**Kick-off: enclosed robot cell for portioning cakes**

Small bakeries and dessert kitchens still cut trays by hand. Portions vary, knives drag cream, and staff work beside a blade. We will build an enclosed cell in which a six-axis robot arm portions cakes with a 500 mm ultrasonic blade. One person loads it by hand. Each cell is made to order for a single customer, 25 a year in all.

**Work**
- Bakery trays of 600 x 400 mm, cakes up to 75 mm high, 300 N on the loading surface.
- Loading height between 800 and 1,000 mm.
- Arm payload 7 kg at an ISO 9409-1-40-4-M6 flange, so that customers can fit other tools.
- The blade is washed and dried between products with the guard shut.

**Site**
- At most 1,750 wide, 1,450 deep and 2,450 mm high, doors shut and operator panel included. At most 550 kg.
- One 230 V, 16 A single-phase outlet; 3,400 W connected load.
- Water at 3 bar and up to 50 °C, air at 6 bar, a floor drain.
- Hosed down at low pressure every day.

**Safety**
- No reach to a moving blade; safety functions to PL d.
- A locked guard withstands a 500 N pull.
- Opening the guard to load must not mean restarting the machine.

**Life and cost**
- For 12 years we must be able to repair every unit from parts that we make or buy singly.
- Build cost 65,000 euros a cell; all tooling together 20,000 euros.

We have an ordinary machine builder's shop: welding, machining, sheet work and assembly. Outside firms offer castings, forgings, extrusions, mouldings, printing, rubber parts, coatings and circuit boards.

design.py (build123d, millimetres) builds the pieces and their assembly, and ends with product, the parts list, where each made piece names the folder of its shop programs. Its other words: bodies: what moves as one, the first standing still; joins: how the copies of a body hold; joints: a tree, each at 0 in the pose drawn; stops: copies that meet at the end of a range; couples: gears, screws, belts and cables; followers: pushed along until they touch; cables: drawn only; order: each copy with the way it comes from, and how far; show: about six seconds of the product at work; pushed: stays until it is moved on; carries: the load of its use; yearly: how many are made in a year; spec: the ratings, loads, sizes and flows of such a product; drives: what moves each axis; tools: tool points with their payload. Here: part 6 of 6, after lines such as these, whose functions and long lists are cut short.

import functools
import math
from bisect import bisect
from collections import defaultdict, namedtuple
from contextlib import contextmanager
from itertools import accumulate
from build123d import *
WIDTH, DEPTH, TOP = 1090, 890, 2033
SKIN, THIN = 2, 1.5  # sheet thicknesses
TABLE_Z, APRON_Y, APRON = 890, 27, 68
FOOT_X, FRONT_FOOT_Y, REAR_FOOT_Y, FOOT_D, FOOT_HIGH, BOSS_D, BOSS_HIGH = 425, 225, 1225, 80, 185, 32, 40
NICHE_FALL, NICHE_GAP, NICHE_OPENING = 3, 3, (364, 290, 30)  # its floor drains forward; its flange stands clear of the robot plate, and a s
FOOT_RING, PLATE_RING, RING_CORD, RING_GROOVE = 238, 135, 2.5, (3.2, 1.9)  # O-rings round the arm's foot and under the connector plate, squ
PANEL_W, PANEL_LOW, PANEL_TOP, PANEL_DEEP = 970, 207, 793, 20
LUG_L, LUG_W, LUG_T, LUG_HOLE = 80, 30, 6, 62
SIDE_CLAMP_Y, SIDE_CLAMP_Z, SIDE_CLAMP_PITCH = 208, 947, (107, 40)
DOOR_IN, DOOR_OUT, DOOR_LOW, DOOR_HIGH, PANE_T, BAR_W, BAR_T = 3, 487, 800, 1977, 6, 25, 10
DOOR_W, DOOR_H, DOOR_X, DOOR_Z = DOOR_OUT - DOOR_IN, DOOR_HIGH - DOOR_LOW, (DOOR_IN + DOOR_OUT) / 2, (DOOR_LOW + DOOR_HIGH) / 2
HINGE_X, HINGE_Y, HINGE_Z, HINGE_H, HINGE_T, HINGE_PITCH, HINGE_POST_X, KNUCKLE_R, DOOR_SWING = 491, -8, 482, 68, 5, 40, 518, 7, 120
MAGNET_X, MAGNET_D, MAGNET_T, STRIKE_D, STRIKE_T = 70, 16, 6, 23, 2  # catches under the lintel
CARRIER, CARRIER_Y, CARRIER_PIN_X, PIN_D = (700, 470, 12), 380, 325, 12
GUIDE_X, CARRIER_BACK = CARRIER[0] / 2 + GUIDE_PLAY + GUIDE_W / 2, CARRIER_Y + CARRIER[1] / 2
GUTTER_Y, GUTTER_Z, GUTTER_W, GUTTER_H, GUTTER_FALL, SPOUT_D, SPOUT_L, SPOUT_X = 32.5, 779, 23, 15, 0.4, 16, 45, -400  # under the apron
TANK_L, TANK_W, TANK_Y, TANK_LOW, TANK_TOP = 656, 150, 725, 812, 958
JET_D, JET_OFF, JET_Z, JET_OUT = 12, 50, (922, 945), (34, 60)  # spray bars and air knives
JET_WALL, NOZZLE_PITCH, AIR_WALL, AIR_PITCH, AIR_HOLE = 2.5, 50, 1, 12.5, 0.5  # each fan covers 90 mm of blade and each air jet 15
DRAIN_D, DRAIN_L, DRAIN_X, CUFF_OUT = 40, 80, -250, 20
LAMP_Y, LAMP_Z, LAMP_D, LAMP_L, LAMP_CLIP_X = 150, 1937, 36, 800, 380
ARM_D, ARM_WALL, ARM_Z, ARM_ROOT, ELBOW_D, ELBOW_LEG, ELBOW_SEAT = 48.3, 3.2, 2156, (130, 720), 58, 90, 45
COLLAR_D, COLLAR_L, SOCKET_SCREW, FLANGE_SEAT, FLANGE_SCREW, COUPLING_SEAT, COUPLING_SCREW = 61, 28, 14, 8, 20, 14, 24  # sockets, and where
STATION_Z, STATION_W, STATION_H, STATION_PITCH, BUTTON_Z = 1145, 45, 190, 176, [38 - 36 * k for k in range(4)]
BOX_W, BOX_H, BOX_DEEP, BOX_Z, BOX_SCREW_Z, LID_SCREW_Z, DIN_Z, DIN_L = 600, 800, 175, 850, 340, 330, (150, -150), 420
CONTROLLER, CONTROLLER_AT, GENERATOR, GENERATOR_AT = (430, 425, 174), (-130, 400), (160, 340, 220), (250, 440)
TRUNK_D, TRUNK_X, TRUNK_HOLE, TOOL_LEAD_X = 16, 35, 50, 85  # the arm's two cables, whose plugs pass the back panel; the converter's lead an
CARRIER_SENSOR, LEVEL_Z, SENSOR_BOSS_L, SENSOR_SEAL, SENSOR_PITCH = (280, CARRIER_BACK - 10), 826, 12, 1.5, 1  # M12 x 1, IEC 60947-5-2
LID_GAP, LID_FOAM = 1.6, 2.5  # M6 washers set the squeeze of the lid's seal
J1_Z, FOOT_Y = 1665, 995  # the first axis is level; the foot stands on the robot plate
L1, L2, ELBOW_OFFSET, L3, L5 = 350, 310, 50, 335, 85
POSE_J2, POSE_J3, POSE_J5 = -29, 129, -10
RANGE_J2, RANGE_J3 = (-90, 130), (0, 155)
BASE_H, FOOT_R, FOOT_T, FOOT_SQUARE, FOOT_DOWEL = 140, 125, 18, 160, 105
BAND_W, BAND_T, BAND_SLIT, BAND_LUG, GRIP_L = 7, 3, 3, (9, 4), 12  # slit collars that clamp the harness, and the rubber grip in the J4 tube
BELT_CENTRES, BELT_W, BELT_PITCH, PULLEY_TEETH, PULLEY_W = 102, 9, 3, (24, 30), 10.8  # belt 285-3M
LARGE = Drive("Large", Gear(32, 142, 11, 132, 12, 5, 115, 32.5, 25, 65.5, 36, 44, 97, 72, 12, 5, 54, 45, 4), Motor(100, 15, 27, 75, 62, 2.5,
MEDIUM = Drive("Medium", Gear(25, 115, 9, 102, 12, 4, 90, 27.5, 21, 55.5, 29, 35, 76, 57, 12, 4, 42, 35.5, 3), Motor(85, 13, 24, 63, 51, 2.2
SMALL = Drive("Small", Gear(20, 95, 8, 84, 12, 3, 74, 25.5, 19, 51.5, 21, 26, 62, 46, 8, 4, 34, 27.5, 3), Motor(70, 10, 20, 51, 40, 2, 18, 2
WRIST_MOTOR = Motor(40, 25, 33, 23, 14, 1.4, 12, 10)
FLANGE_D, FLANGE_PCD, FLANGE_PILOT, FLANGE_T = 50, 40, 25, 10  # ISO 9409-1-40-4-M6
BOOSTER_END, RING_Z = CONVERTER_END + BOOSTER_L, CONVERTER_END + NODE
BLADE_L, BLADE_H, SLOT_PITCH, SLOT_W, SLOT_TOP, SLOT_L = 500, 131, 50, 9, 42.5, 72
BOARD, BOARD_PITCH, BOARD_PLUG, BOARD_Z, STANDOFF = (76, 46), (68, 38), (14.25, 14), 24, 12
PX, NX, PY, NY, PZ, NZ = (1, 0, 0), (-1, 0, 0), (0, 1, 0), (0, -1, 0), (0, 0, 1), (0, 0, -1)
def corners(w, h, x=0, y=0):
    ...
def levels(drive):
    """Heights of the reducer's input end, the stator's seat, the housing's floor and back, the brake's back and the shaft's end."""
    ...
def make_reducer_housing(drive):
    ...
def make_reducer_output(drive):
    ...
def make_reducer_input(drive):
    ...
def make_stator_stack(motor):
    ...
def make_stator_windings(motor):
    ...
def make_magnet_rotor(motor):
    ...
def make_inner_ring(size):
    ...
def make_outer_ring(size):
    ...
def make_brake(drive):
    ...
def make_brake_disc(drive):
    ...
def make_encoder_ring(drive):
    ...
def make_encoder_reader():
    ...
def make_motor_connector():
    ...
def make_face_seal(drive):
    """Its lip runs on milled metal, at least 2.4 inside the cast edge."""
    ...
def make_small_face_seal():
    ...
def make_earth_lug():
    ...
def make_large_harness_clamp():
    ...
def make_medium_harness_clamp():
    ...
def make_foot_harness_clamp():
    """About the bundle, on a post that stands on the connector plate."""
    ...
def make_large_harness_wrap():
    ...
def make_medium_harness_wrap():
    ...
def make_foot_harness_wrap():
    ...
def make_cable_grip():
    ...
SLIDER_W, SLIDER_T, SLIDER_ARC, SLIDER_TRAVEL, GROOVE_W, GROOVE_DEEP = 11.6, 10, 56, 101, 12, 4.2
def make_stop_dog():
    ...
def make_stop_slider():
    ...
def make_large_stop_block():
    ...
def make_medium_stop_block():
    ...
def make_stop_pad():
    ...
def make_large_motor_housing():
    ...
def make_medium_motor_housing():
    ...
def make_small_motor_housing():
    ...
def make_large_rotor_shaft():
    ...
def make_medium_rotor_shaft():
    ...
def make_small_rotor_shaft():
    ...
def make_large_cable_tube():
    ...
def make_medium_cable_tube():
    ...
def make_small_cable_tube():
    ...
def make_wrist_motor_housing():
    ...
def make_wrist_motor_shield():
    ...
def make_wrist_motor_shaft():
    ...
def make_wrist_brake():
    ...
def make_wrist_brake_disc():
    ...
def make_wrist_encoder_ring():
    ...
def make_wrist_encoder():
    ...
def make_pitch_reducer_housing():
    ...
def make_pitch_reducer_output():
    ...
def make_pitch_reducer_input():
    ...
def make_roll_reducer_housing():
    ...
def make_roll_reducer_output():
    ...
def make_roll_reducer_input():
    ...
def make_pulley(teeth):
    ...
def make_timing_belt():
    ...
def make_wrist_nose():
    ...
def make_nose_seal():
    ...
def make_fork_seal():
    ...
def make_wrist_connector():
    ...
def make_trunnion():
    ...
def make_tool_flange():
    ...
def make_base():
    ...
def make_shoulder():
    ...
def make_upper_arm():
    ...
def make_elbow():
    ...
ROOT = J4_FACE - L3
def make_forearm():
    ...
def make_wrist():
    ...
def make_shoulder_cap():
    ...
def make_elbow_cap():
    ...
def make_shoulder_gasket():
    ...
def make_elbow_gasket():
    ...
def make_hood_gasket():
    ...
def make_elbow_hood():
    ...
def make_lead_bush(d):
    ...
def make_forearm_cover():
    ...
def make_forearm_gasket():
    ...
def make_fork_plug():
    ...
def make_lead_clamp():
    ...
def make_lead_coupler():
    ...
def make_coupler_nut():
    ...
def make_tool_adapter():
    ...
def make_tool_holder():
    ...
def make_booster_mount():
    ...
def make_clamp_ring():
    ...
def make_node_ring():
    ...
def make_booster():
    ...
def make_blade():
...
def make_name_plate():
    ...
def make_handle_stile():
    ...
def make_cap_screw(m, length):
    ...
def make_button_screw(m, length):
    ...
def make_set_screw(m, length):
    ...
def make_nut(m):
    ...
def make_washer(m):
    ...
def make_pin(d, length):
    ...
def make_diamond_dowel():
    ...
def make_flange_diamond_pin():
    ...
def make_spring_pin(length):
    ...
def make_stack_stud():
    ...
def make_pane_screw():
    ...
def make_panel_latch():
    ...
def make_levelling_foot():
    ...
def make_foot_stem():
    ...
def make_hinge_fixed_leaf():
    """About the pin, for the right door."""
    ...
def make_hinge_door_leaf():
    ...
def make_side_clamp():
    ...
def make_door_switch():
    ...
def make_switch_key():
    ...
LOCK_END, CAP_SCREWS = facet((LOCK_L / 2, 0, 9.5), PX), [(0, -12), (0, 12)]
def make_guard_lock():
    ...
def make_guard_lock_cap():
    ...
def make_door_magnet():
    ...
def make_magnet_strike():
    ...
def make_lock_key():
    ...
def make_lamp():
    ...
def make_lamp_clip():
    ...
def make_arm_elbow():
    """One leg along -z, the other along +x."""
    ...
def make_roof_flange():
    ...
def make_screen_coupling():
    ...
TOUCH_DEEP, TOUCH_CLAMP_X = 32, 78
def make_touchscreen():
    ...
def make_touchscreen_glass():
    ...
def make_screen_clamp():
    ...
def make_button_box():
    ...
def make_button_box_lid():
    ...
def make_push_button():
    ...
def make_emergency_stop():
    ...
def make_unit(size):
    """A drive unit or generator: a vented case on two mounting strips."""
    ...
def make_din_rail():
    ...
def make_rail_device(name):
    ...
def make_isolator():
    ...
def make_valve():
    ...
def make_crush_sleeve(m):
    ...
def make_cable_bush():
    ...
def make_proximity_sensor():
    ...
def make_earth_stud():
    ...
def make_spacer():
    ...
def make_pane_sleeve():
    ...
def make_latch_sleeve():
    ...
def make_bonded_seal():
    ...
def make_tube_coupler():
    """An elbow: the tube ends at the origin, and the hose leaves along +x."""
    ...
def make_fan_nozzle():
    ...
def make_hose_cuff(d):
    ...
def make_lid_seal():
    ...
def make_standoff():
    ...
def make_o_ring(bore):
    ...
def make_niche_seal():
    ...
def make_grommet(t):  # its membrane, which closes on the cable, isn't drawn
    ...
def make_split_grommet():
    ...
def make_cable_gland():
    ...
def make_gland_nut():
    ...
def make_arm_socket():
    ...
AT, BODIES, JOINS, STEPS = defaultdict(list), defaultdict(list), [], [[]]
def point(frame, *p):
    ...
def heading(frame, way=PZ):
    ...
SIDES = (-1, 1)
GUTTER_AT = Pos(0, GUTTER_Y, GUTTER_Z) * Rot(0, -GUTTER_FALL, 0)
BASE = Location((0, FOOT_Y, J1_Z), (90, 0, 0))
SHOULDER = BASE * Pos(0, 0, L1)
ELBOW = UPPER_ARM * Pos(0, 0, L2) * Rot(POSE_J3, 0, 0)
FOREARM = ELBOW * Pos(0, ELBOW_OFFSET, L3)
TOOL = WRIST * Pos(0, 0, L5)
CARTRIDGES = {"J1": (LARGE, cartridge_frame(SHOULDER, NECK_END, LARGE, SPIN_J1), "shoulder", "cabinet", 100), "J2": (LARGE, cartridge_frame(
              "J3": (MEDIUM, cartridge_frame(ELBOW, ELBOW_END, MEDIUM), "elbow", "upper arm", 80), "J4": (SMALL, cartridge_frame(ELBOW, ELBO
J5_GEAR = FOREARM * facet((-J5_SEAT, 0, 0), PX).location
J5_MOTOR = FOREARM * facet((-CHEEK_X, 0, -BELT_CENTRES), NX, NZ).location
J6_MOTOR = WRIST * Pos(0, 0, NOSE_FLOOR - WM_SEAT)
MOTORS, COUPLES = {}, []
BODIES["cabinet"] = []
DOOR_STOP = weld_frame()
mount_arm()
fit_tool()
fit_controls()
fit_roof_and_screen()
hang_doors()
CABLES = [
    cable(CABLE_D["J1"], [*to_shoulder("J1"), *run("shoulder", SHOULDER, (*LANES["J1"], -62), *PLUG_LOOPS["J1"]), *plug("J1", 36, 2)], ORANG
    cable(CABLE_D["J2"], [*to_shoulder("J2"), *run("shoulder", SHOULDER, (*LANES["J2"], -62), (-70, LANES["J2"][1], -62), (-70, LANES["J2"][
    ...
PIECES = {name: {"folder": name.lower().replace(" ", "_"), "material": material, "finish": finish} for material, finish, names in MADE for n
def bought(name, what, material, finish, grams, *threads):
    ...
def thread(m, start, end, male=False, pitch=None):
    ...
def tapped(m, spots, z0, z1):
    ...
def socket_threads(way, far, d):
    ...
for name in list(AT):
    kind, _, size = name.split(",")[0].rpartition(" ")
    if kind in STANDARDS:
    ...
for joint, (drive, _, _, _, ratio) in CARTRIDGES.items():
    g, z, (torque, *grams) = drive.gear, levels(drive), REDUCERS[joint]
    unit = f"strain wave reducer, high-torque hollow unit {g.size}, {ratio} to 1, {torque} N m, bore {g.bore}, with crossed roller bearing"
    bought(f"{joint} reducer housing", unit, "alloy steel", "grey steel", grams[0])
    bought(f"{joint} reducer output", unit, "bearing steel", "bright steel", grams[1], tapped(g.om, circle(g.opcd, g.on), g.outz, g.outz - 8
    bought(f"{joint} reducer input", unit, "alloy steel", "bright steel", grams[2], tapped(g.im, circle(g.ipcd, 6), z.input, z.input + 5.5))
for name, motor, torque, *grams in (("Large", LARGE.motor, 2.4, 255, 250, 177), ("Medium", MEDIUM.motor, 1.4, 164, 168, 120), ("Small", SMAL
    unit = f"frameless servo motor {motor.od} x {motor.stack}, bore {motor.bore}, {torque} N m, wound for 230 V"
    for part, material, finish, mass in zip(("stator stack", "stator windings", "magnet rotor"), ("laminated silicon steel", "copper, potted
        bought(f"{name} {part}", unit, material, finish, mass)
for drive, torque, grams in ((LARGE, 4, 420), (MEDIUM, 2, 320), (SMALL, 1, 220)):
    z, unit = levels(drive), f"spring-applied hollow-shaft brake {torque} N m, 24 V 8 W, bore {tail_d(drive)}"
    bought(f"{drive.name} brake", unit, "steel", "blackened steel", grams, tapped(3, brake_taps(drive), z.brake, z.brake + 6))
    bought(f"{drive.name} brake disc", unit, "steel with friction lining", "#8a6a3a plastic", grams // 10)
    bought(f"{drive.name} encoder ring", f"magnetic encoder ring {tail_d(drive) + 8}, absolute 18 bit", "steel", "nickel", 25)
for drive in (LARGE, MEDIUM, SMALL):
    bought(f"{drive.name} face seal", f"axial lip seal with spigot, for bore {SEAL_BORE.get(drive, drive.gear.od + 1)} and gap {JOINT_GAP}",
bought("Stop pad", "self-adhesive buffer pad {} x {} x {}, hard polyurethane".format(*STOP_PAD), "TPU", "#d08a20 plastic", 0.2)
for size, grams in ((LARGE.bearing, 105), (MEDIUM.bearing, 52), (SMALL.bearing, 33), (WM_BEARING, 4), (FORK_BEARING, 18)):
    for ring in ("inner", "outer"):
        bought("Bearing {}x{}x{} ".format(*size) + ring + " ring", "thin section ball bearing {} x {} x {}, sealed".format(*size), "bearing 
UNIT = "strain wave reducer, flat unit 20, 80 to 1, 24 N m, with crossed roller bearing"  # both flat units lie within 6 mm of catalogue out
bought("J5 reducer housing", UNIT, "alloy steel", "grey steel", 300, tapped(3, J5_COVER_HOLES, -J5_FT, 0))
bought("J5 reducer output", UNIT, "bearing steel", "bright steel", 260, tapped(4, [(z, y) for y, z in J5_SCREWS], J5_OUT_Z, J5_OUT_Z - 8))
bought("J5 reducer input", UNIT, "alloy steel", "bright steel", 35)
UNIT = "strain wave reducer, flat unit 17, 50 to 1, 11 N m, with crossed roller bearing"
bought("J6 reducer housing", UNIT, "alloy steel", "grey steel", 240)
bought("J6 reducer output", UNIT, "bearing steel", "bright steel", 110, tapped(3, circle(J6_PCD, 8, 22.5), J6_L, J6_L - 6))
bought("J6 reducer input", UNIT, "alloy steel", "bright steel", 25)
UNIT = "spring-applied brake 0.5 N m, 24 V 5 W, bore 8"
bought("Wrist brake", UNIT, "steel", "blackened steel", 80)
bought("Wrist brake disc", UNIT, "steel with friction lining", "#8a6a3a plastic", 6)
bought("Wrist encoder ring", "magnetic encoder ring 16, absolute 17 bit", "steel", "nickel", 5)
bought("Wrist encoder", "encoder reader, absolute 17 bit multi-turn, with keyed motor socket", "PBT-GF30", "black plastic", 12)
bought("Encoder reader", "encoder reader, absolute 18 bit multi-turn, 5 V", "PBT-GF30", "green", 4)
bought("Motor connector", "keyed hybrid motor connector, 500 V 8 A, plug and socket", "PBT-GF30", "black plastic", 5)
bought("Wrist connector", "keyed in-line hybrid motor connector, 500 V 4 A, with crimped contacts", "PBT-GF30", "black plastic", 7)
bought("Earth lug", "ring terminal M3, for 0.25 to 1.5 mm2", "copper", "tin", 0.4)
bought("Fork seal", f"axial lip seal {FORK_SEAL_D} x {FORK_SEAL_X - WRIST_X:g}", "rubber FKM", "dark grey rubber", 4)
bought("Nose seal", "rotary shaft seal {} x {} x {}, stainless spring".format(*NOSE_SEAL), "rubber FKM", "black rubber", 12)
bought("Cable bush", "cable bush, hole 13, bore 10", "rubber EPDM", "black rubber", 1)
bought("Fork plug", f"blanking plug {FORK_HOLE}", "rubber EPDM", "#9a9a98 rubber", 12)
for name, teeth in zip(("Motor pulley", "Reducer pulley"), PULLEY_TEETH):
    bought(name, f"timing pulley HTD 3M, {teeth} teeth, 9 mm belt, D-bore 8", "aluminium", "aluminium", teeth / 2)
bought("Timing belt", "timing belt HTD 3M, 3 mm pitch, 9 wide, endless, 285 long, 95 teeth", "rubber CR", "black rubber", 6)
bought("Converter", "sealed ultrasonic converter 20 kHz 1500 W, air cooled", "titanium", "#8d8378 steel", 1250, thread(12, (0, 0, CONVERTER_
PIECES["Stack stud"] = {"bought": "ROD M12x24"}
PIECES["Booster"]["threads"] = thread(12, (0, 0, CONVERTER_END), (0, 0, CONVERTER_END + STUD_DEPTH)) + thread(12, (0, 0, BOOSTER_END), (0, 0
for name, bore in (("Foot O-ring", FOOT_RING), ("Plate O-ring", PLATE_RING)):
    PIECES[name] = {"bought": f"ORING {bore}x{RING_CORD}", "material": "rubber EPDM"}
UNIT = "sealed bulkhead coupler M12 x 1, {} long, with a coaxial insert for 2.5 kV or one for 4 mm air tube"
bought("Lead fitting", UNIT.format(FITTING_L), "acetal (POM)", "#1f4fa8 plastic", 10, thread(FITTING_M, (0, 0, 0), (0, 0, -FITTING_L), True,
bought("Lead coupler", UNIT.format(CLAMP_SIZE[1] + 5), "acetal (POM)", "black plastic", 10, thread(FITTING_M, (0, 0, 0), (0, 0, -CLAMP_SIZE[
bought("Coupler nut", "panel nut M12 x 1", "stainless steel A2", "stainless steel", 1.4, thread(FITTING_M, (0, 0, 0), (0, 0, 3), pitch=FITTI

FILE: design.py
bought("Diamond dowel", "diamond locating pin 8 x 20, press-in shank", "stainless steel A2", "stainless steel", 6)
bought("Flange diamond pin", "diamond locating pin 6 x 12, lands 1 wide, ground press-in shank p6", "stainless steel A2", "stainless steel", 2)
bought("Pane screw", "hygienic screw M5 x 16 with blue sealing cap", "stainless steel A2", "#2c3f96 plastic", 5, thread(5, (0, 0, 0), (0, 0, -16), True))
bought("Panel latch", "wing-head captive panel latch M6", "stainless steel A2 in PA6", "black plastic", 14, thread(6, (0, 0, -8), (0, 0, -PANEL_DEEP - LUG_T - 3), True))
UNIT = "levelling foot M16 x 150, base 80, rubber pad, 800 kg"
bought("Levelling foot", UNIT, "PA6-GF30", "#2a2a2a plastic", 110)
bought("Foot stem", UNIT, "stainless steel 304", "stainless steel", 240, thread(16, (0, 0, 40), (0, 0, FOOT_HIGH), True))
for leaf, grams in (("fixed", 140), ("door", 80)):
    bought(f"Hinge {leaf} leaf", f"stainless stop hinge 70 x {HINGE_H}, {DOOR_SWING} degrees", "stainless steel 316", "#b8b2a4 steel", grams)
bought("Side clamp", "stainless latch toggle clamp, 3 kN", "stainless steel 304", "#77736a steel", 620, tapped(5, corners(*SIDE_CLAMP_PITCH), 0, 6))
bought("Door switch", "coded safety door switch 24 V, two channels, switches within 8 mm", "PBT-GF30", "white plastic", 130, thread(6, (0, 0, 0), (0, 0, 14)))
bought("Switch key", "coded magnet for a safety door switch", "PBT-GF30", "white plastic", 30)
UNIT = "solenoid bolt guard lock 24 V 6 W, 2000 N, 10 mm stroke, locked by its spring, two monitoring contacts, with a triangular-key release in its front"
bought("Guard lock", UNIT, "aluminium", "#aab2cc paint", 420, *[thread(3, *[LOCK_END.from_local_coords((*spot, z)) for z in (0, -8)]) for spot in CAP_SCREWS])
bought("Guard lock cap", UNIT, "PA6-GF30", "black plastic", 10)
bought("Door magnet", f"sealed pot magnet {MAGNET_D} x {MAGNET_T} with stud M6, 30 N", "stainless steel 316", "stainless steel", 10, thread(6, (0, 0, 0), (0, 0, -LUG_T), True))
bought("Magnet strike", f"strike disc for a magnet, {STRIKE_D} x {STRIKE_T}, with stud M4", "stainless steel 430", "stainless steel", 7, thread(4, (0, 0, 0), (0, 0, -8), True))
bought("Lock key", "bolt keeper for a guard lock", "stainless steel 304", "dark grey paint", 90)
bought("Lamp", "LED tube lamp 24 V 14 W, IP67, 800 long", "PC", "white plastic", 520)
bought("Lamp clip", "spring clip for a 36 mm tube lamp", "PA6", "light grey plastic", 35, thread(5, (0, TOP - LAMP_Z, 0), (0, TOP - LAMP_Z - 12, 0)))
bought("Arm elbow", "support arm elbow for 48 mm tube", "aluminium", "#c8c8c6 paint", 380,
       *[socket_threads(way, ELBOW_LEG - SOCKET_SCREW, COLLAR_D) for way in (NZ, PX)])
bought("Roof flange", "support arm base flange for 48 mm tube", "aluminium", "#c8c8c6 paint", 290, socket_threads(PZ, FLANGE_SCREW, 66))
bought("Screen coupling", "support arm housing coupling for 48 mm tube", "aluminium", "#55575a paint", 260, socket_threads(PZ, COUPLING_SCREW, 65))
UNIT = "colour touchscreen 7.5 inch, 24 V 9 W"
bought("Touchscreen", UNIT, "PC-ABS", "#c9cacc plastic", 700, tapped(4, [(s * TOUCH_CLAMP_X, 0) for s in SIDES], -TOUCH_DEEP, 10 - TOUCH_DEEP))
bought("Touchscreen glass", UNIT, "glass", "#55575b plastic", 85)
bought("Screen clamp", "panel clamp for a touchscreen", "PA6-GF30", "black plastic", 18)
UNIT = "push button enclosure, four 22 mm holes, with gland"
bought("Button box", UNIT, "PC", "#26262a plastic", 190)
bought("Button box lid", UNIT, "PC", "#bdbdb8 plastic", 45, *[thread(22, (0, z, 0), (0, z, -6), pitch=1) for z in BUTTON_Z])
bought("Emergency stop", "emergency stop button 22 mm, two break contacts, 24 V", "PA6", "#a3141e plastic", 55, thread(22, (0, 0, 0), (0, 0, -12), True, 1))
for name, colour in (("Stop button", "#8a1c20"), ("Start button", "#23803c"), ("Reset button", "#cfc6b8")):
    bought(name, "push button 22 mm, 24 V", "PA6", colour + " plastic", 25, thread(22, (0, 0, 0), (0, 0, -12), True, 1))
bought("Robot drive unit", "six-axis robot controller with servo drives, 230 V 1500 W, separate 24 V control supply, safe stop, safe zone and speed monitoring PL d, brake release", "steel", "dark grey paint", 16000)
bought("Ultrasonic generator", "ultrasonic generator 20 kHz, 230 V 1500 W, with a safe-off input", "steel", "#30507a paint", 5500)
bought("DIN rail", f"DIN rail TH35 x 7.5, {DIN_L} long", "steel", "zinc steel", 150)
for name, what, grams in (("Breaker", "two-pole breaker with type B residual current trip, 230 V 16 A", 230), ("Mains filter", "mains filter 250 V 16 A", 420), ("Contactor", "safety contactor 230 V 18 A, coil 24 V", 380),
                          ("Power supply", "power supply 230 V to 24 V 10 A, 240 W", 1000), ("Safety relay", "safety relay 24 V, two channels, PL d", 300), ("PLC", "PLC 24 V, 16 inputs, 16 outputs, Ethernet", 650),
                          ("Branch breaker", "electronic circuit breaker 24 V, eight channels, each set from 0.5 to 10 A", 440), ("Router", "remote access router 24 V 4 W", 250), ("Earth terminal", "protective earth terminal block", 60)):
    bought(name, what + ", for DIN rail", "PC-ABS V0", "#e2b714 plastic" if name == "Safety relay" else "light grey plastic", grams)
bought("Isolator", "lockable mains isolator switch 230 V 20 A, enclosed", "PC V0", "#e2b714 plastic", 260, tapped(5, [(-35, 0), (35, 0)], 0, 12))
bought("Water valve", "solenoid valve for water, G1/2, 24 V 8 W", "stainless steel 316", "stainless steel", 520, tapped(5, [(0, -18), (0, 18)], 0, 12))
bought("Air valve", "air filter regulator with pressure switch and solenoid valve, 6 bar, 24 V 4 W", "aluminium", "aluminium", 430, tapped(5, [(0, -18), (0, 18)], 0, 12))
bought("Proximity sensor", "capacitive sensor M12 x 1, 24 V, IP69K", "stainless steel 316", "stainless steel", 45, thread(12, (0, 0, SENSOR_BOSS_L + SENSOR_SEAL), (0, 0, 0), True, SENSOR_PITCH))
UNIT = "cable gland M16 x 1.5 with cord grip, for 5 to 10 mm"
bought("Cable gland", UNIT, "PA6", "light grey plastic", 8, thread(16, (0, 0, 0), (0, 0, 8), True, 1.5))
bought("Gland nut", UNIT, "PA6", "light grey plastic", 2, thread(16, (0, 0, 0), (0, 0, 5), pitch=1.5))
bought("Earth stud", "earthing weld stud M6 with nut", "stainless steel 304", "stainless steel", 9)
bought("Spacer", "spacer sleeve 14 x 5.3 x 10", "aluminium", "aluminium", 3)
bought("Pane sleeve", f"spacer sleeve 8 x 5.3 x {PANE_T}", "stainless steel 304", "stainless steel", 1.3)
bought("Latch sleeve", f"spacer sleeve 14 x 7 x {PANEL_DEEP - THIN}", "stainless steel 304", "stainless steel", 17)
bought("Bonded seal", "bonded seal M12, 12.7 x 18 x 1.5, EPDM lip", "stainless steel 316", "stainless steel", 1.5)
bought("Tube coupler", "push-in reducing elbow, 12 mm tube to 8 mm hose, 10 bar, food grade", "acetal (POM)", "light grey plastic", 12)
bought("Fan nozzle", "flat fan nozzle M5, 110 degrees, 0.5 l/min at 3 bar", "stainless steel 316", "stainless steel", 2, thread(5, (0, 0, 0), (0, 0, -3.5), True))
bought("Spout cuff", f"drain hose cuff {SPOUT_D} with stainless worm clip", "rubber EPDM", "grey rubber", 20)
bought("Split grommet", f"split cable grommet with cord grip, hole {TRUNK_HOLE}, for a {TRUNK_D} mm cable", "rubber EPDM", "black rubber", 20)
bought("Hose cuff", f"drain hose cuff {DRAIN_D} with stainless worm clip", "rubber EPDM", "grey rubber", 45)
bought("Lid seal", f"self-adhesive closed-cell EPDM strip 8 x {LID_FOAM}", "foam", "black rubber", 9)
bought("Standoff", f"hexagon standoff M3 x {STANDOFF}, male and female, with a sealing patch", "brass", "nickel", 2, thread(3, (0, 0, 0), (0, 0, -5), True), thread(3, (0, 0, STANDOFF), (0, 0, STANDOFF - 7)))
bought("Niche seal", "edge sealing profile for 2 mm sheet, food grade, joined to a frame {} x {}".format(*NICHE_OPENING), "silicone", "#c4c6c8 rubber", 105)
for where, grams in (("Large", 2.6), ("Medium", 1), ("Foot", 2.6)):
    bought(f"{where} harness wrap", f"self-fusing silicone tape 0.5 thick, slit to {BAND_W}", "silicone", "black rubber", grams)
bought("Cable grip", "split cable grip, hole 16, for two 6 mm cables", "rubber EPDM", "black rubber", 2)
bought("Arm socket", "keyed circular hybrid connector, 13 power poles 500 V 10 A and 24 screened signal poles, flange socket with gasket, IP67", "aluminium", "nickel", 95)


def hinge(name, on_body, moves, frame, way, **more):
    return {"name": name, "type": "hinge", "on": on_body, "moves": moves, "at": point(frame, 0, 0, 0), "axis": heading(frame, way), **more}


# The ranges are the arm's own, and J1 to J3 have hard stops just past them. In the cabinet the drive unit's safe zone monitoring keeps blade and elbow
# off the walls and doors, and holds J5 within 100 degrees while a fitting of the tool faces the forearm.
JOINTS = [hinge("J1", "cabinet", "shoulder", BASE * Pos(0, 0, BASE_H), PZ, range=[-190, 190]),
          hinge("J1 stop", "cabinet", "J1 stop", BASE * Pos(0, 0, BASE_H), PZ, range=[-SLIDER_TRAVEL, SLIDER_TRAVEL], holds_by="load"),
          hinge("J2", "shoulder", "upper arm", SHOULDER, PX, range=[a - POSE_J2 for a in RANGE_J2]),
          hinge("J3", "upper arm", "elbow", ELBOW, PX, range=[a - POSE_J3 for a in RANGE_J3]),
          hinge("J4", "elbow", "forearm", FOREARM * Pos(0, 0, ROOT), PZ, range=[-200, 200]),
          hinge("J5", "forearm", "wrist", FOREARM, PX, range=[-120 - POSE_J5, 120 - POSE_J5]),
          hinge("J6", "wrist", "tool", TOOL, PZ, range=[-360, 360]),
          *[hinge(f"{joint} rotor", body, f"{joint} rotor", at * Pos(0, 0, levels(drive).stack), PZ) for joint, (drive, at, body, _, _) in CARTRIDGES.items()],
          hinge("J5 input", "forearm", "J5 input", J5_GEAR, PZ), hinge("J5 rotor", "forearm", "J5 rotor", J5_MOTOR, NZ), hinge("J6 rotor", "wrist", "J6 rotor", J6_MOTOR, PZ),
          *[hinge(door, "cabinet", door, Pos(s * HINGE_X, HINGE_Y, DOOR_Z), (0, 0, s), range=[0, DOOR_SWING], holds_by=[f"Door magnet-{k}", f"Magnet strike-{k}"], **first)
            for door, s, k, first in (("left door", -1, 1, {"after": {"right door": DOOR_SWING}}), ("right door", 1, 2, {}))]]
RATINGS = {"J1": (178, 400, 288), "J2": (178, 433, 230), "J3": (82, 178, 310), "J4": (44, 96, 340), "J5": (24, 51, 375), "J6": (11, 23, 720)}  # N m rated and peak, which reducer and motor both give; degrees a second (J1: 4800 rpm in)


def cutting_at(y, z, blade=0):
    """The joint values, from the pose as drawn, that hold the blade upright with the middle of its edge at (0, y, z)."""
    ahead, up = FOOT_Y - L1 - y, z + BLADE_H + BOOSTER_END + L5 - J1_Z
    far, fore = math.hypot(ahead, up), math.hypot(L3, ELBOW_OFFSET)
    j2 = math.degrees(math.atan2(-up, ahead) - math.acos((L2 ** 2 + far ** 2 - fore ** 2) / (2 * L2 * far)))
    j3 = 180 - math.degrees(math.acos((L2 ** 2 + fore ** 2 - far ** 2) / (2 * L2 * fore)) - math.atan2(ELBOW_OFFSET, L3))
    return {"J2": round(j2 - POSE_J2, 1), "J3": round(j3 - POSE_J3, 1), "J5": round(90 - j2 - j3 - POSE_J5, 1), "J6": blade}


BOARD_TOP = TABLE_Z + SKIN + CARRIER[2]
FLOWS = [*[{"of": fluid, "bar": bar, "in": [TANK_L / 2 - long + 3, TANK_Y - JET_OFF, z], "out": [pitch / 2, TANK_Y - JET_OFF + JET_D / 2 - 0.5, z], "bore": bore}
           for (fluid, bar, pitch, bore), long, z in zip((("water", 3, NOZZLE_PITCH, 0.8), ("air", 2, AIR_PITCH, AIR_HOLE)), JET_L, JET_Z)],
         {"of": "water", "bar": 0, "in": point(GUTTER_AT, SPOUT_X, 0, 1), "out": point(GUTTER_AT, SPOUT_X, 0, 3 - SPOUT_L), "bore": 12},
         {"of": "water", "bar": 0, "in": [DRAIN_X, TANK_Y, TANK_LOW + 1], "out": [DRAIN_X, TANK_Y, TANK_LOW - DRAIN_L + 3], "bore": 32}]
HOME = dict.fromkeys(RATINGS, 0)
LIFTED = cutting_at(CARRIER_BACK, TANK_TOP + 80)  # on its way to and from the tank the edge stays above the cake and the tank's rim
SHOW = [{"move": move, "seconds": seconds} for move, seconds in (
    ({"right door": 100}, 0.4), ({"left door": 100}, 0.4), ({"left door": 0}, 0.4), ({"right door": 0}, 0.4),  # the carrier is loaded
    (cutting_at(300, BOARD_TOP + 90), 0.5), (cutting_at(300, BOARD_TOP + 2), 0.4), (cutting_at(300, BOARD_TOP + 90), 0.3),  # a cut across
    (cutting_at(CARRIER_Y - 10, BOARD_TOP + 90, 90), 0.5), (cutting_at(CARRIER_Y - 10, BOARD_TOP + 2, 90), 0.4), (cutting_at(CARRIER_Y - 10, BOARD_TOP + 90, 90), 0.3),  # and one along
    ({**HOME, "J1": 12, "J4": 25, "J6": -25}, 0.5), ({**HOME, "J1": -12, "J4": -25, "J6": 25}, 0.5), (HOME, 0.3),  # to each side
    (LIFTED, 0.4), (cutting_at(TANK_Y, TANK_TOP + 25), 0.4), (cutting_at(TANK_Y, TANK_LOW + 15), 0.4), (cutting_at(TANK_Y, TANK_TOP + 25), 0.4), (LIFTED, 0.4), (HOME, 0.4))]  # the blade is washed


def copies(name, piece):
    return [place * piece for place in AT[name]]


if __name__ == "__main__":
    assembly = Compound(children=[
        *copies("Left post", make_left_post()),  # Left post
        *copies("Right post", make_right_post()),  # Right post
        *copies("Sill", make_sill()),  # Sill
        *copies("Bottom side rail", make_bottom_side_rail()),  # Bottom side rail
        *copies("Foot rail", make_foot_rail()),  # Foot rail
        *copies("Shelf rail", make_shelf_rail()),  # Shelf rail
        *copies("Cross rail", make_cross_rail()),  # Cross rail
        *copies("Rear post", make_rear_post()),  # Rear post
        *copies("Rear rail", make_rear_rail()),  # Rear rail
        *copies("Table rail", make_table_rail()),  # Table rail
        *copies("Table bearer", make_table_bearer()),  # Table bearer
        *copies("Table stiffener", make_table_stiffener()),  # Table stiffener
        *copies("Table", make_table()),  # Table
        *copies("Carrier guide", make_carrier_guide()),  # Carrier guide

        *copies("Sensor boss", make_sensor_boss()),  # Sensor boss
        *copies("Carrier pin", make_carrier_pin()),  # Carrier pin
        *copies("Tank", make_tank()),  # Tank
        *copies("Tank back", make_tank_back()),  # Tank back
        *copies("Drain pipe", make_drain_pipe()),  # Drain pipe
        *copies("Tank end", make_tank_end()),  # Tank end
        *copies("Tank inlet end", make_tank_inlet_end()),  # Tank inlet end
        *copies("Jet bar", make_jet_bar()),  # Jet bar
        *copies("Air bar", make_air_bar()),  # Air bar
        *copies("Gutter", make_gutter()),  # Gutter
        *copies("Gutter spout", make_gutter_spout()),  # Gutter spout
        *copies("Rear wall", make_rear_wall()),  # Rear wall
        *copies("Niche hood", make_niche_hood()),  # Niche hood
        *copies("Niche floor", make_niche_floor()),  # Niche floor
        *copies("Niche flange", make_niche_flange()),  # Niche flange
        *copies("Top side rail", make_top_side_rail()),  # Top side rail
        *copies("Lintel", make_lintel()),  # Lintel
        *copies("Crush sleeve M6", make_crush_sleeve(6)),  # Crush sleeve M6
        *copies("Roof bearer", make_roof_bearer()),  # Roof bearer
        *copies("Outrigger", make_outrigger()),  # Outrigger
        *copies("Outrigger tie", make_outrigger_tie()),  # Outrigger tie
        *copies("Robot bearer", make_robot_bearer()),  # Robot bearer
        *copies("Bearer tie", make_bearer_tie()),  # Bearer tie
        *copies("Tube cap", make_tube_cap()),  # Tube cap
        *copies("Foot boss", make_foot_boss()),  # Foot boss
        *copies("Lug", make_lug()),  # Lug
        *copies("Panel tab", make_panel_tab()),  # Panel tab
        *copies("Side bracket", make_side_bracket()),  # Side bracket
        *copies("Dowel 6x12", make_pin(6, 12)),  # Dowel 6x12
        *copies("Earth stud", make_earth_stud()),  # Earth stud
        *copies("Back panel", make_back_panel()),  # Back panel
        *copies("Left front wall", make_left_front_wall()),  # Left front wall
        *copies("Left rear wall", make_left_rear_wall()),  # Left rear wall
        *copies("Right front wall", make_right_front_wall()),  # Right front wall
        *copies("Right rear wall", make_right_rear_wall()),  # Right rear wall
        *copies("Grommet for 2 mm", make_grommet(2)),  # Grommet for 2 mm
        *copies("Tube coupler", make_tube_coupler()),  # Tube coupler
        *copies("Fan nozzle", make_fan_nozzle()),  # Fan nozzle
        *copies("Spout cuff", make_hose_cuff(SPOUT_D)),  # Spout cuff
        *copies("Hose cuff", make_hose_cuff(DRAIN_D)),  # Hose cuff
        *copies("Bonded seal", make_bonded_seal()),  # Bonded seal
        *copies("Proximity sensor", make_proximity_sensor()),  # Proximity sensor
        *copies("Foot stem", make_foot_stem()),  # Foot stem
        *copies("Levelling foot", make_levelling_foot()),  # Levelling foot
        *copies("Nut M16", make_nut(16)),  # Nut M16
        *copies("Crush sleeve M10", make_crush_sleeve(10)),  # Crush sleeve M10
        *copies("Robot plate", make_robot_plate()),  # Robot plate
        *copies("Cap screw M10x70, thread lock", make_cap_screw(10, 70)),  # Cap screw M10x70, thread lock
        *copies("Dowel 8x20", make_pin(8, 20)),  # Dowel 8x20
        *copies("Diamond dowel", make_diamond_dowel()),  # Diamond dowel
        *copies("Niche seal", make_niche_seal()),  # Niche seal
        *copies("Shoulder", make_shoulder()),  # Shoulder
        *copies("Spring pin 3x24", make_spring_pin(24)),  # Spring pin 3x24
        *copies("J1 reducer housing", make_reducer_housing(LARGE)),  # J1 reducer housing
        *copies("J1 reducer output", make_reducer_output(LARGE)),  # J1 reducer output
        *copies("J1 reducer input", make_reducer_input(LARGE)),  # J1 reducer input
        *copies("Large rotor shaft", make_large_rotor_shaft()),  # Large rotor shaft
        *copies("Large magnet rotor", make_magnet_rotor(LARGE.motor)),  # Large magnet rotor
        *copies("Joint screw M4x8, thread lock", make_cap_screw(4, 8)),  # Joint screw M4x8, thread lock
        *copies("Large motor housing", make_large_motor_housing()),  # Large motor housing
        *copies("Bearing 60x78x10 inner ring", make_inner_ring((60, 78, 10))),  # Bearing 60x78x10 inner ring
        *copies("Bearing 60x78x10 outer ring", make_outer_ring((60, 78, 10))),  # Bearing 60x78x10 outer ring
        *copies("Large stator stack", make_stator_stack(LARGE.motor)),  # Large stator stack
        *copies("Large stator windings", make_stator_windings(LARGE.motor)),  # Large stator windings
        *copies("Large brake", make_brake(LARGE)),  # Large brake
        *copies("Large brake disc", make_brake_disc(LARGE)),  # Large brake disc
        *copies("Joint screw M4x20, thread lock", make_cap_screw(4, 20)),  # Joint screw M4x20, thread lock
        *copies("Large encoder ring", make_encoder_ring(LARGE)),  # Large encoder ring
        *copies("Encoder reader", make_encoder_reader()),  # Encoder reader
        *copies("Joint screw M3x10, thread lock", make_cap_screw(3, 10)),  # Joint screw M3x10, thread lock
        *copies("Motor connector", make_motor_connector()),  # Motor connector
        *copies("Earth lug", make_earth_lug()),  # Earth lug
        *copies("Button screw M3x6, thread lock", make_button_screw(3, 6)),  # Button screw M3x6, thread lock
        *copies("Large harness clamp", make_large_harness_clamp()),  # Large harness clamp
        *copies("Large harness wrap", make_large_harness_wrap()),  # Large harness wrap
        *copies("Cap screw M3x16, thread lock", make_cap_screw(3, 16)),  # Cap screw M3x16, thread lock
        *copies("Nut M3", make_nut(3)),  # Nut M3
        *copies("Large stop block", make_large_stop_block()),  # Large stop block
        *copies("Stop pad", make_stop_pad()),  # Stop pad
        *copies("Joint screw M5x30, thread lock", make_cap_screw(5, 30)),  # Joint screw M5x30, thread lock
        *copies("Joint screw M5x25, thread lock", make_cap_screw(5, 25)),  # Joint screw M5x25, thread lock
        *copies("Spring pin 3x16", make_spring_pin(16)),  # Spring pin 3x16
        *copies("Large face seal", make_face_seal(LARGE)),  # Large face seal
        *copies("J2 reducer housing", make_reducer_housing(LARGE)),  # J2 reducer housing
        *copies("J2 reducer output", make_reducer_output(LARGE)),  # J2 reducer output
        *copies("J2 reducer input", make_reducer_input(LARGE)),  # J2 reducer input
        *copies("Stop slider", make_stop_slider()),  # Stop slider
        *copies("Base", make_base()),  # Base
        *copies("Joint screw M5x16, thread lock", make_cap_screw(5, 16)),  # Joint screw M5x16, thread lock
        *copies("Large cable tube", make_large_cable_tube()),  # Large cable tube
        *copies("Upper arm", make_upper_arm()),  # Upper arm
        *copies("Stop dog", make_stop_dog()),  # Stop dog
        *copies("Joint screw M4x16, thread lock", make_cap_screw(4, 16)),  # Joint screw M4x16, thread lock
        *copies("Elbow", make_elbow()),  # Elbow
        *copies("J3 reducer housing", make_reducer_housing(MEDIUM)),  # J3 reducer housing
        *copies("J3 reducer output", make_reducer_output(MEDIUM)),  # J3 reducer output
        *copies("J3 reducer input", make_reducer_input(MEDIUM)),  # J3 reducer input
        *copies("Medium rotor shaft", make_medium_rotor_shaft()),  # Medium rotor shaft
        *copies("Medium magnet rotor", make_magnet_rotor(MEDIUM.motor)),  # Medium magnet rotor
        *copies("Joint screw M3x8, thread lock", make_cap_screw(3, 8)),  # Joint screw M3x8, thread lock
        *copies("Medium motor housing", make_medium_motor_housing()),  # Medium motor housing
        *copies("Bearing 50x65x7 inner ring", make_inner_ring((50, 65, 7))),  # Bearing 50x65x7 inner ring
        *copies("Bearing 50x65x7 outer ring", make_outer_ring((50, 65, 7))),  # Bearing 50x65x7 outer ring
        *copies("Medium stator stack", make_stator_stack(MEDIUM.motor)),  # Medium stator stack
        *copies("Medium stator windings", make_stator_windings(MEDIUM.motor)),  # Medium stator windings
        *copies("Medium brake", make_brake(MEDIUM)),  # Medium brake
        *copies("Medium brake disc", make_brake_disc(MEDIUM)),  # Medium brake disc
        *copies("Joint screw M3x20, thread lock", make_cap_screw(3, 20)),  # Joint screw M3x20, thread lock
        *copies("Medium encoder ring", make_encoder_ring(MEDIUM)),  # Medium encoder ring
        *copies("Medium harness clamp", make_medium_harness_clamp()),  # Medium harness clamp
        *copies("Medium harness wrap", make_medium_harness_wrap()),  # Medium harness wrap
        *copies("Medium stop block", make_medium_stop_block()),  # Medium stop block
        *copies("Joint screw M4x25, thread lock", make_cap_screw(4, 25)),  # Joint screw M4x25, thread lock
        *copies("Medium face seal", make_face_seal(MEDIUM)),  # Medium face seal
        *copies("J4 reducer housing", make_reducer_housing(SMALL)),  # J4 reducer housing
        *copies("J4 reducer output", make_reducer_output(SMALL)),  # J4 reducer output
        *copies("J4 reducer input", make_reducer_input(SMALL)),  # J4 reducer input
        *copies("Small rotor shaft", make_small_rotor_shaft()),  # Small rotor shaft
        *copies("Small magnet rotor", make_magnet_rotor(SMALL.motor)),  # Small magnet rotor
        *copies("Small motor housing", make_small_motor_housing()),  # Small motor housing
        *copies("Bearing 40x52x7 inner ring", make_inner_ring((40, 52, 7))),  # Bearing 40x52x7 inner ring
        *copies("Bearing 40x52x7 outer ring", make_outer_ring((40, 52, 7))),  # Bearing 40x52x7 outer ring
        *copies("Small stator stack", make_stator_stack(SMALL.motor)),  # Small stator stack
        *copies("Small stator windings", make_stator_windings(SMALL.motor)),  # Small stator windings
        *copies("Small brake", make_brake(SMALL)),  # Small brake
        *copies("Small brake disc", make_brake_disc(SMALL)),  # Small brake disc
        *copies("Small encoder ring", make_encoder_ring(SMALL)),  # Small encoder ring
        *copies("Joint screw M3x18, thread lock", make_cap_screw(3, 18)),  # Joint screw M3x18, thread lock
        *copies("Small face seal", make_small_face_seal()),  # Small face seal
        *copies("Medium cable tube", make_medium_cable_tube()),  # Medium cable tube
        *copies("Forearm", make_forearm()),  # Forearm
        *copies("Small cable tube", make_small_cable_tube()),  # Small cable tube
        *copies("Cable grip", make_cable_grip()),  # Cable grip
        *copies("Fork plug", make_fork_plug()),  # Fork plug
        *copies("Fork seal", make_fork_seal()),  # Fork seal
        *copies("Spring pin 3x12", make_spring_pin(12)),  # Spring pin 3x12
        *copies("Wrist", make_wrist()),  # Wrist
        *copies("Bearing 20x32x7 inner ring", make_inner_ring((20, 32, 7))),  # Bearing 20x32x7 inner ring
        *copies("Bearing 20x32x7 outer ring", make_outer_ring((20, 32, 7))),  # Bearing 20x32x7 outer ring
        *copies("Spring pin 3x20", make_spring_pin(20)),  # Spring pin 3x20
        *copies("Wrist nose", make_wrist_nose()),  # Wrist nose
        *copies("Wrist motor housing", make_wrist_motor_housing()),  # Wrist motor housing
        *copies("Bearing 8x16x5 inner ring", make_inner_ring((8, 16, 5))),  # Bearing 8x16x5 inner ring
        *copies("Bearing 8x16x5 outer ring", make_outer_ring((8, 16, 5))),  # Bearing 8x16x5 outer ring
        *copies("Wrist stator stack", make_stator_stack(WRIST_MOTOR)),  # Wrist stator stack
        *copies("Wrist stator windings", make_stator_windings(WRIST_MOTOR)),  # Wrist stator windings
        *copies("Wrist motor shaft", make_wrist_motor_shaft()),  # Wrist motor shaft
        *copies("Wrist magnet rotor", make_magnet_rotor(WRIST_MOTOR)),  # Wrist magnet rotor
        *copies("Wrist motor shield", make_wrist_motor_shield()),  # Wrist motor shield
        *copies("Wrist brake", make_wrist_brake()),  # Wrist brake
        *copies("Wrist brake disc", make_wrist_brake_disc()),  # Wrist brake disc
        *copies("Wrist encoder ring", make_wrist_encoder_ring()),  # Wrist encoder ring
        *copies("Wrist encoder", make_wrist_encoder()),  # Wrist encoder
        *copies("Joint screw M3x25, thread lock", make_cap_screw(3, 25)),  # Joint screw M3x25, thread lock
        *copies("J6 reducer housing", make_roll_reducer_housing()),  # J6 reducer housing
        *copies("J6 reducer output", make_roll_reducer_output()),  # J6 reducer output
        *copies("J6 reducer input", make_roll_reducer_input()),  # J6 reducer input
        *copies("Joint screw M3x30, thread lock", make_cap_screw(3, 30)),  # Joint screw M3x30, thread lock
        *copies("Tool flange", make_tool_flange()),  # Tool flange
        *copies("Flange diamond pin", make_flange_diamond_pin()),  # Flange diamond pin
        *copies("Nose seal", make_nose_seal()),  # Nose seal
        *copies("J5 reducer housing", make_pitch_reducer_housing()),  # J5 reducer housing
        *copies("J5 reducer output", make_pitch_reducer_output()),  # J5 reducer output
        *copies("J5 reducer input", make_pitch_reducer_input()),  # J5 reducer input
        *copies("Joint screw M4x55, thread lock", make_cap_screw(4, 55)),  # Joint screw M4x55, thread lock
        *copies("Trunnion", make_trunnion()),  # Trunnion
        *copies("Cable bush", make_cable_bush()),  # Cable bush
        *copies("Wrist connector", make_wrist_connector()),  # Wrist connector
        *copies("Button screw M3x8, thread lock", make_button_screw(3, 8)),  # Button screw M3x8, thread lock
        *copies("Washer M3", make_washer(3)),  # Washer M3
        *copies("Joint screw M3x12, thread lock", make_cap_screw(3, 12)),  # Joint screw M3x12, thread lock
        *copies("Motor pulley", make_pulley(PULLEY_TEETH[0])),  # Motor pulley
        *copies("Reducer pulley", make_pulley(PULLEY_TEETH[1])),  # Reducer pulley
        *copies("Timing belt", make_timing_belt()),  # Timing belt
        *copies("Forearm gasket", make_forearm_gasket()),  # Forearm gasket
        *copies("Forearm cover", make_forearm_cover()),  # Forearm cover
        *copies("Button screw M3x10", make_button_screw(3, 10)),  # Button screw M3x10
        *copies("Shoulder gasket", make_shoulder_gasket()),  # Shoulder gasket
        *copies("Shoulder cap", make_shoulder_cap()),  # Shoulder cap
        *copies("Button screw M4x12", make_button_screw(4, 12)),  # Button screw M4x12
        *copies("Elbow gasket", make_elbow_gasket()),  # Elbow gasket
        *copies("Elbow cap", make_elbow_cap()),  # Elbow cap
        *copies("Hood gasket", make_hood_gasket()),  # Hood gasket
        *copies("Elbow hood", make_elbow_hood()),  # Elbow hood
        *copies("Lead bush 5", make_lead_bush(5)),  # Lead bush 5
        *copies("Lead bush 4", make_lead_bush(4)),  # Lead bush 4
        *copies("Lead clamp", make_lead_clamp()),  # Lead clamp
        *copies("Lead coupler", make_lead_coupler()),  # Lead coupler
        *copies("Coupler nut", make_coupler_nut()),  # Coupler nut
        *copies("Button screw M4x10", make_button_screw(4, 10)),  # Button screw M4x10
        *copies("Foot O-ring", make_o_ring(FOOT_RING)),  # Foot O-ring
        *copies("Cap screw M8x35, thread lock", make_cap_screw(8, 35)),  # Cap screw M8x35, thread lock
        *copies("Plate O-ring", make_o_ring(PLATE_RING)),  # Plate O-ring
        *copies("Connector plate", make_connector_plate()),  # Connector plate
        *copies("Standoff", make_standoff()),  # Standoff
        *copies("Foot harness clamp", make_foot_harness_clamp()),  # Foot harness clamp
        *copies("Foot harness wrap", make_foot_harness_wrap()),  # Foot harness wrap
        *copies("Button screw M4x8, thread lock", make_button_screw(4, 8)),  # Button screw M4x8, thread lock
        *copies("Brake board", make_brake_board()),  # Brake board
        *copies("Button screw M3x6", make_button_screw(3, 6)),  # Button screw M3x6
        *copies("Arm socket", make_arm_socket()),  # Arm socket
        *copies("Cap screw M3x8", make_cap_screw(3, 8)),  # Cap screw M3x8
        *copies("Lead fitting", make_lead_fitting()),  # Lead fitting
        *copies("Button screw M5x10", make_button_screw(5, 10)),  # Button screw M5x10
        *copies("Tool adapter", make_tool_adapter()),  # Tool adapter
        *copies("Button screw M6x16, thread lock", make_button_screw(6, 16)),  # Button screw M6x16, thread lock
        *copies("Tool holder", make_tool_holder()),  # Tool holder
        *copies("Cap screw M5x12, thread lock", make_cap_screw(5, 12)),  # Cap screw M5x12, thread lock
        *copies("Booster mount", make_booster_mount()),  # Booster mount
        *copies("Node ring", make_node_ring()),  # Node ring
        *copies("Booster", make_booster()),  # Booster
        *copies("Clamp ring", make_clamp_ring()),  # Clamp ring
        *copies("Cap screw M4x16, thread lock", make_cap_screw(4, 16)),  # Cap screw M4x16, thread lock
        *copies("Stack stud", make_stack_stud()),  # Stack stud
        *copies("Converter", make_converter()),  # Converter
        *copies("Cap screw M4x45, thread lock", make_cap_screw(4, 45)),  # Cap screw M4x45, thread lock
        *copies("Blade", make_blade()),  # Blade
        *copies("Crush sleeve M8", make_crush_sleeve(8)),  # Crush sleeve M8
        *copies("Shelf", make_shelf()),  # Shelf
        *copies("Spacer", make_spacer()),  # Spacer
        *copies("Robot drive unit", make_unit(CONTROLLER)),  # Robot drive unit
        *copies("Ultrasonic generator", make_unit(GENERATOR)),  # Ultrasonic generator
        *copies("Button screw M5x25", make_button_screw(5, 25)),  # Button screw M5x25
        *copies("Nut M5", make_nut(5)),  # Nut M5
        *copies("Button screw M8x60", make_button_screw(8, 60)),  # Button screw M8x60
        *copies("Nut M8", make_nut(8)),  # Nut M8
        *copies("Splash hood", make_splash_hood()),  # Splash hood
        *copies("Button screw M6x10", make_button_screw(6, 10)),  # Button screw M6x10
        *copies("Water valve", make_valve()),  # Water valve
        *copies("Air valve", make_valve()),  # Air valve
        *copies("Split grommet", make_split_grommet()),  # Split grommet
        *copies("Electrical box", make_electrical_box()),  # Electrical box
        *copies("Box top", make_box_top()),  # Box top
        *copies("Box floor", make_box_floor()),  # Box floor
        *copies("Grommet for 1.5 mm", make_grommet(1.5)),  # Grommet for 1.5 mm
        *copies("Cable gland", make_cable_gland()),  # Cable gland
        *copies("Gland nut", make_gland_nut()),  # Gland nut
        *copies("Isolator", make_isolator()),  # Isolator
        *copies("Button screw M5x12", make_button_screw(5, 12)),  # Button screw M5x12
        *copies("Backplate", make_backplate()),  # Backplate
        *copies("DIN rail", make_din_rail()),  # DIN rail
        *copies("Breaker", make_rail_device("Breaker")),  # Breaker
        *copies("Mains filter", make_rail_device("Mains filter")),  # Mains filter
        *copies("Contactor", make_rail_device("Contactor")),  # Contactor
        *copies("Power supply", make_rail_device("Power supply")),  # Power supply
        *copies("Branch breaker", make_rail_device("Branch breaker")),  # Branch breaker
        *copies("Safety relay", make_rail_device("Safety relay")),  # Safety relay
        *copies("PLC", make_rail_device("PLC")),  # PLC
        *copies("Router", make_rail_device("Router")),  # Router
        *copies("Earth terminal", make_rail_device("Earth terminal")),  # Earth terminal
        *copies("Button screw M4x8", make_button_screw(4, 8)),  # Button screw M4x8
        *copies("Nut M4", make_nut(4)),  # Nut M4
        *copies("Cap screw M5x20", make_cap_screw(5, 20)),  # Cap screw M5x20
        *copies("Box lid", make_box_lid()),  # Box lid
        *copies("Lid seal", make_lid_seal()),  # Lid seal
        *copies("Washer M6", make_washer(6)),  # Washer M6
        *copies("Roof", make_roof()),  # Roof
        *copies("Lamp clip", make_lamp_clip()),  # Lamp clip
        *copies("Lamp", make_lamp()),  # Lamp
        *copies("Roof flange", make_roof_flange()),  # Roof flange
        *copies("Cap screw M5x16", make_cap_screw(5, 16)),  # Cap screw M5x16
        *copies("Arm riser", make_arm_riser()),  # Arm riser
        *copies("Set screw M8x8, thread lock", make_set_screw(8, 8)),  # Set screw M8x8, thread lock
        *copies("Arm elbow", make_arm_elbow()),  # Arm elbow
        *copies("Arm boom", make_arm_boom()),  # Arm boom
        *copies("Arm drop", make_arm_drop()),  # Arm drop
        *copies("Screen case", make_screen_case()),  # Screen case
        *copies("Screen case top", make_screen_case_top()),  # Screen case top
        *copies("Screen case floor", make_screen_case_floor()),  # Screen case floor

        *copies("Screen coupling", make_screen_coupling()),  # Screen coupling
        *copies("Button screw M5x16", make_button_screw(5, 16)),  # Button screw M5x16
        *copies("Screen frame", make_screen_frame()),  # Screen frame
        *copies("Screen plate", make_screen_plate()),  # Screen plate
        *copies("Touchscreen", make_touchscreen()),  # Touchscreen
        *copies("Touchscreen glass", make_touchscreen_glass()),  # Touchscreen glass
        *copies("Screen clamp", make_screen_clamp()),  # Screen clamp
        *copies("Cap screw M4x12", make_cap_screw(4, 12)),  # Cap screw M4x12
        *copies("Screen grip", make_screen_grip()),  # Screen grip
        *copies("Button box", make_button_box()),  # Button box
        *copies("Button box lid", make_button_box_lid()),  # Button box lid
        *copies("Emergency stop", make_emergency_stop()),  # Emergency stop
        *copies("Stop button", make_push_button()),  # Stop button
        *copies("Start button", make_push_button()),  # Start button
        *copies("Reset button", make_push_button()),  # Reset button
        *copies("Button screw M5x50", make_button_screw(5, 50)),  # Button screw M5x50
        *copies("Side clamp", make_side_clamp()),  # Side clamp
        *copies("Button screw M5x8", make_button_screw(5, 8)),  # Button screw M5x8
        *copies("Door switch", make_door_switch()),  # Door switch
        *copies("Button screw M6x60", make_button_screw(6, 60)),  # Button screw M6x60
        *copies("Guard lock", make_guard_lock()),  # Guard lock
        *copies("Guard lock cap", make_guard_lock_cap()),  # Guard lock cap
        *copies("Button screw M3x16", make_button_screw(3, 16)),  # Button screw M3x16
        *copies("Button screw M5x20", make_button_screw(5, 20)),  # Button screw M5x20
        *copies("Door magnet", make_door_magnet()),  # Door magnet
        *copies("Carrier", make_carrier()),  # Carrier
        *copies("Lower panel", make_lower_panel()),  # Lower panel
        *copies("Latch sleeve", make_latch_sleeve()),  # Latch sleeve
        *copies("Panel latch", make_panel_latch()),  # Panel latch
        *copies("Hinge stile", make_hinge_stile()),  # Hinge stile
        *copies("Meeting stile", make_meeting_stile()),  # Meeting stile
        *copies("Door bottom rail", make_door_bottom_rail()),  # Door bottom rail
        *copies("Door top rail", make_door_top_rail()),  # Door top rail
        *copies("Door gusset", make_door_gusset()),  # Door gusset
        *copies("Door catch", make_door_catch()),  # Door catch
        *copies("Magnet strike", make_magnet_strike()),  # Magnet strike
        *copies("Left pane", make_left_pane()),  # Left pane
        *copies("Pane screw", make_pane_screw()),  # Pane screw
        *copies("Pane sleeve", make_pane_sleeve()),  # Pane sleeve
        *copies("Name plate", make_name_plate()),  # Name plate
        *copies("Switch key", make_switch_key()),  # Switch key
        *copies("Hinge fixed leaf", make_hinge_fixed_leaf()),  # Hinge fixed leaf
        *copies("Hinge door leaf", make_hinge_door_leaf()),  # Hinge door leaf
        *copies("Handle stile", make_handle_stile()),  # Handle stile
        *copies("Keeper plate", make_keeper_plate()),  # Keeper plate
        *copies("Right pane", make_right_pane()),  # Right pane
        *copies("Door handle", make_door_handle()),  # Door handle
        *copies("Lock key", make_lock_key()),  # Lock key
        *copies("Button screw M5x12, thread lock", make_button_screw(5, 12)),  # Button screw M5x12, thread lock
    ])

product = {
    "name": "Six-axis robot cell for ultrasonic cake cutting",
    "yearly": 25,
    "pieces": PIECES,
    "bodies": dict(BODIES),
    "joins": JOINS,
    "joints": JOINTS,
    "couples": COUPLES,
    "followers": [{"joint": "J1 stop", "between": ["Stop slider-1", "Stop pad-1", "Stop pad-2"], "pushed": True}],
    "stops": [*[{"joint": "J1 stop", "at": s * SLIDER_TRAVEL, "between": ["Stop slider-1", "Base-1"]} for s in SIDES],
              *[{"joint": door, "at": 0, "between": [f"Door top rail-{k + 1}", DOOR_STOP]} for k, door in enumerate(("left door", "right door"))],
              *[{"joint": door, "at": DOOR_SWING, "between": [f"Hinge door leaf-{2 * k + 1}", f"{door.split()[0].title()} post-1"]} for k, door in enumerate(("left door", "right door"))]],
    "drives": [{"joint": joint, "by": MOTORS[joint], "rated": rated, "peak": peak, "speed": speed, "brake": True} for joint, (rated, peak, speed) in RATINGS.items()],
    "tools": [{"on": "Tool flange-1", "at": point(TOOL, 0, 0, 0), "payload_kg": 7}],  # the arm's rating; the drawn tool is part of it
    "cables": CABLES,  # the water, air and drain hoses are listed with them
    "order": STEPS[0],
    "show": SHOW,
    "carries": [{"on": ["Carrier-1"], "newtons": 300}],
    "spec": {"size": [1560, 1275, 2185], "grams": 500000, "volts": 230, "watts": 3400, "flows": FLOWS,
             "mates": [["Tool flange-1", f"PCD {FLANGE_PCD}"]]},
}
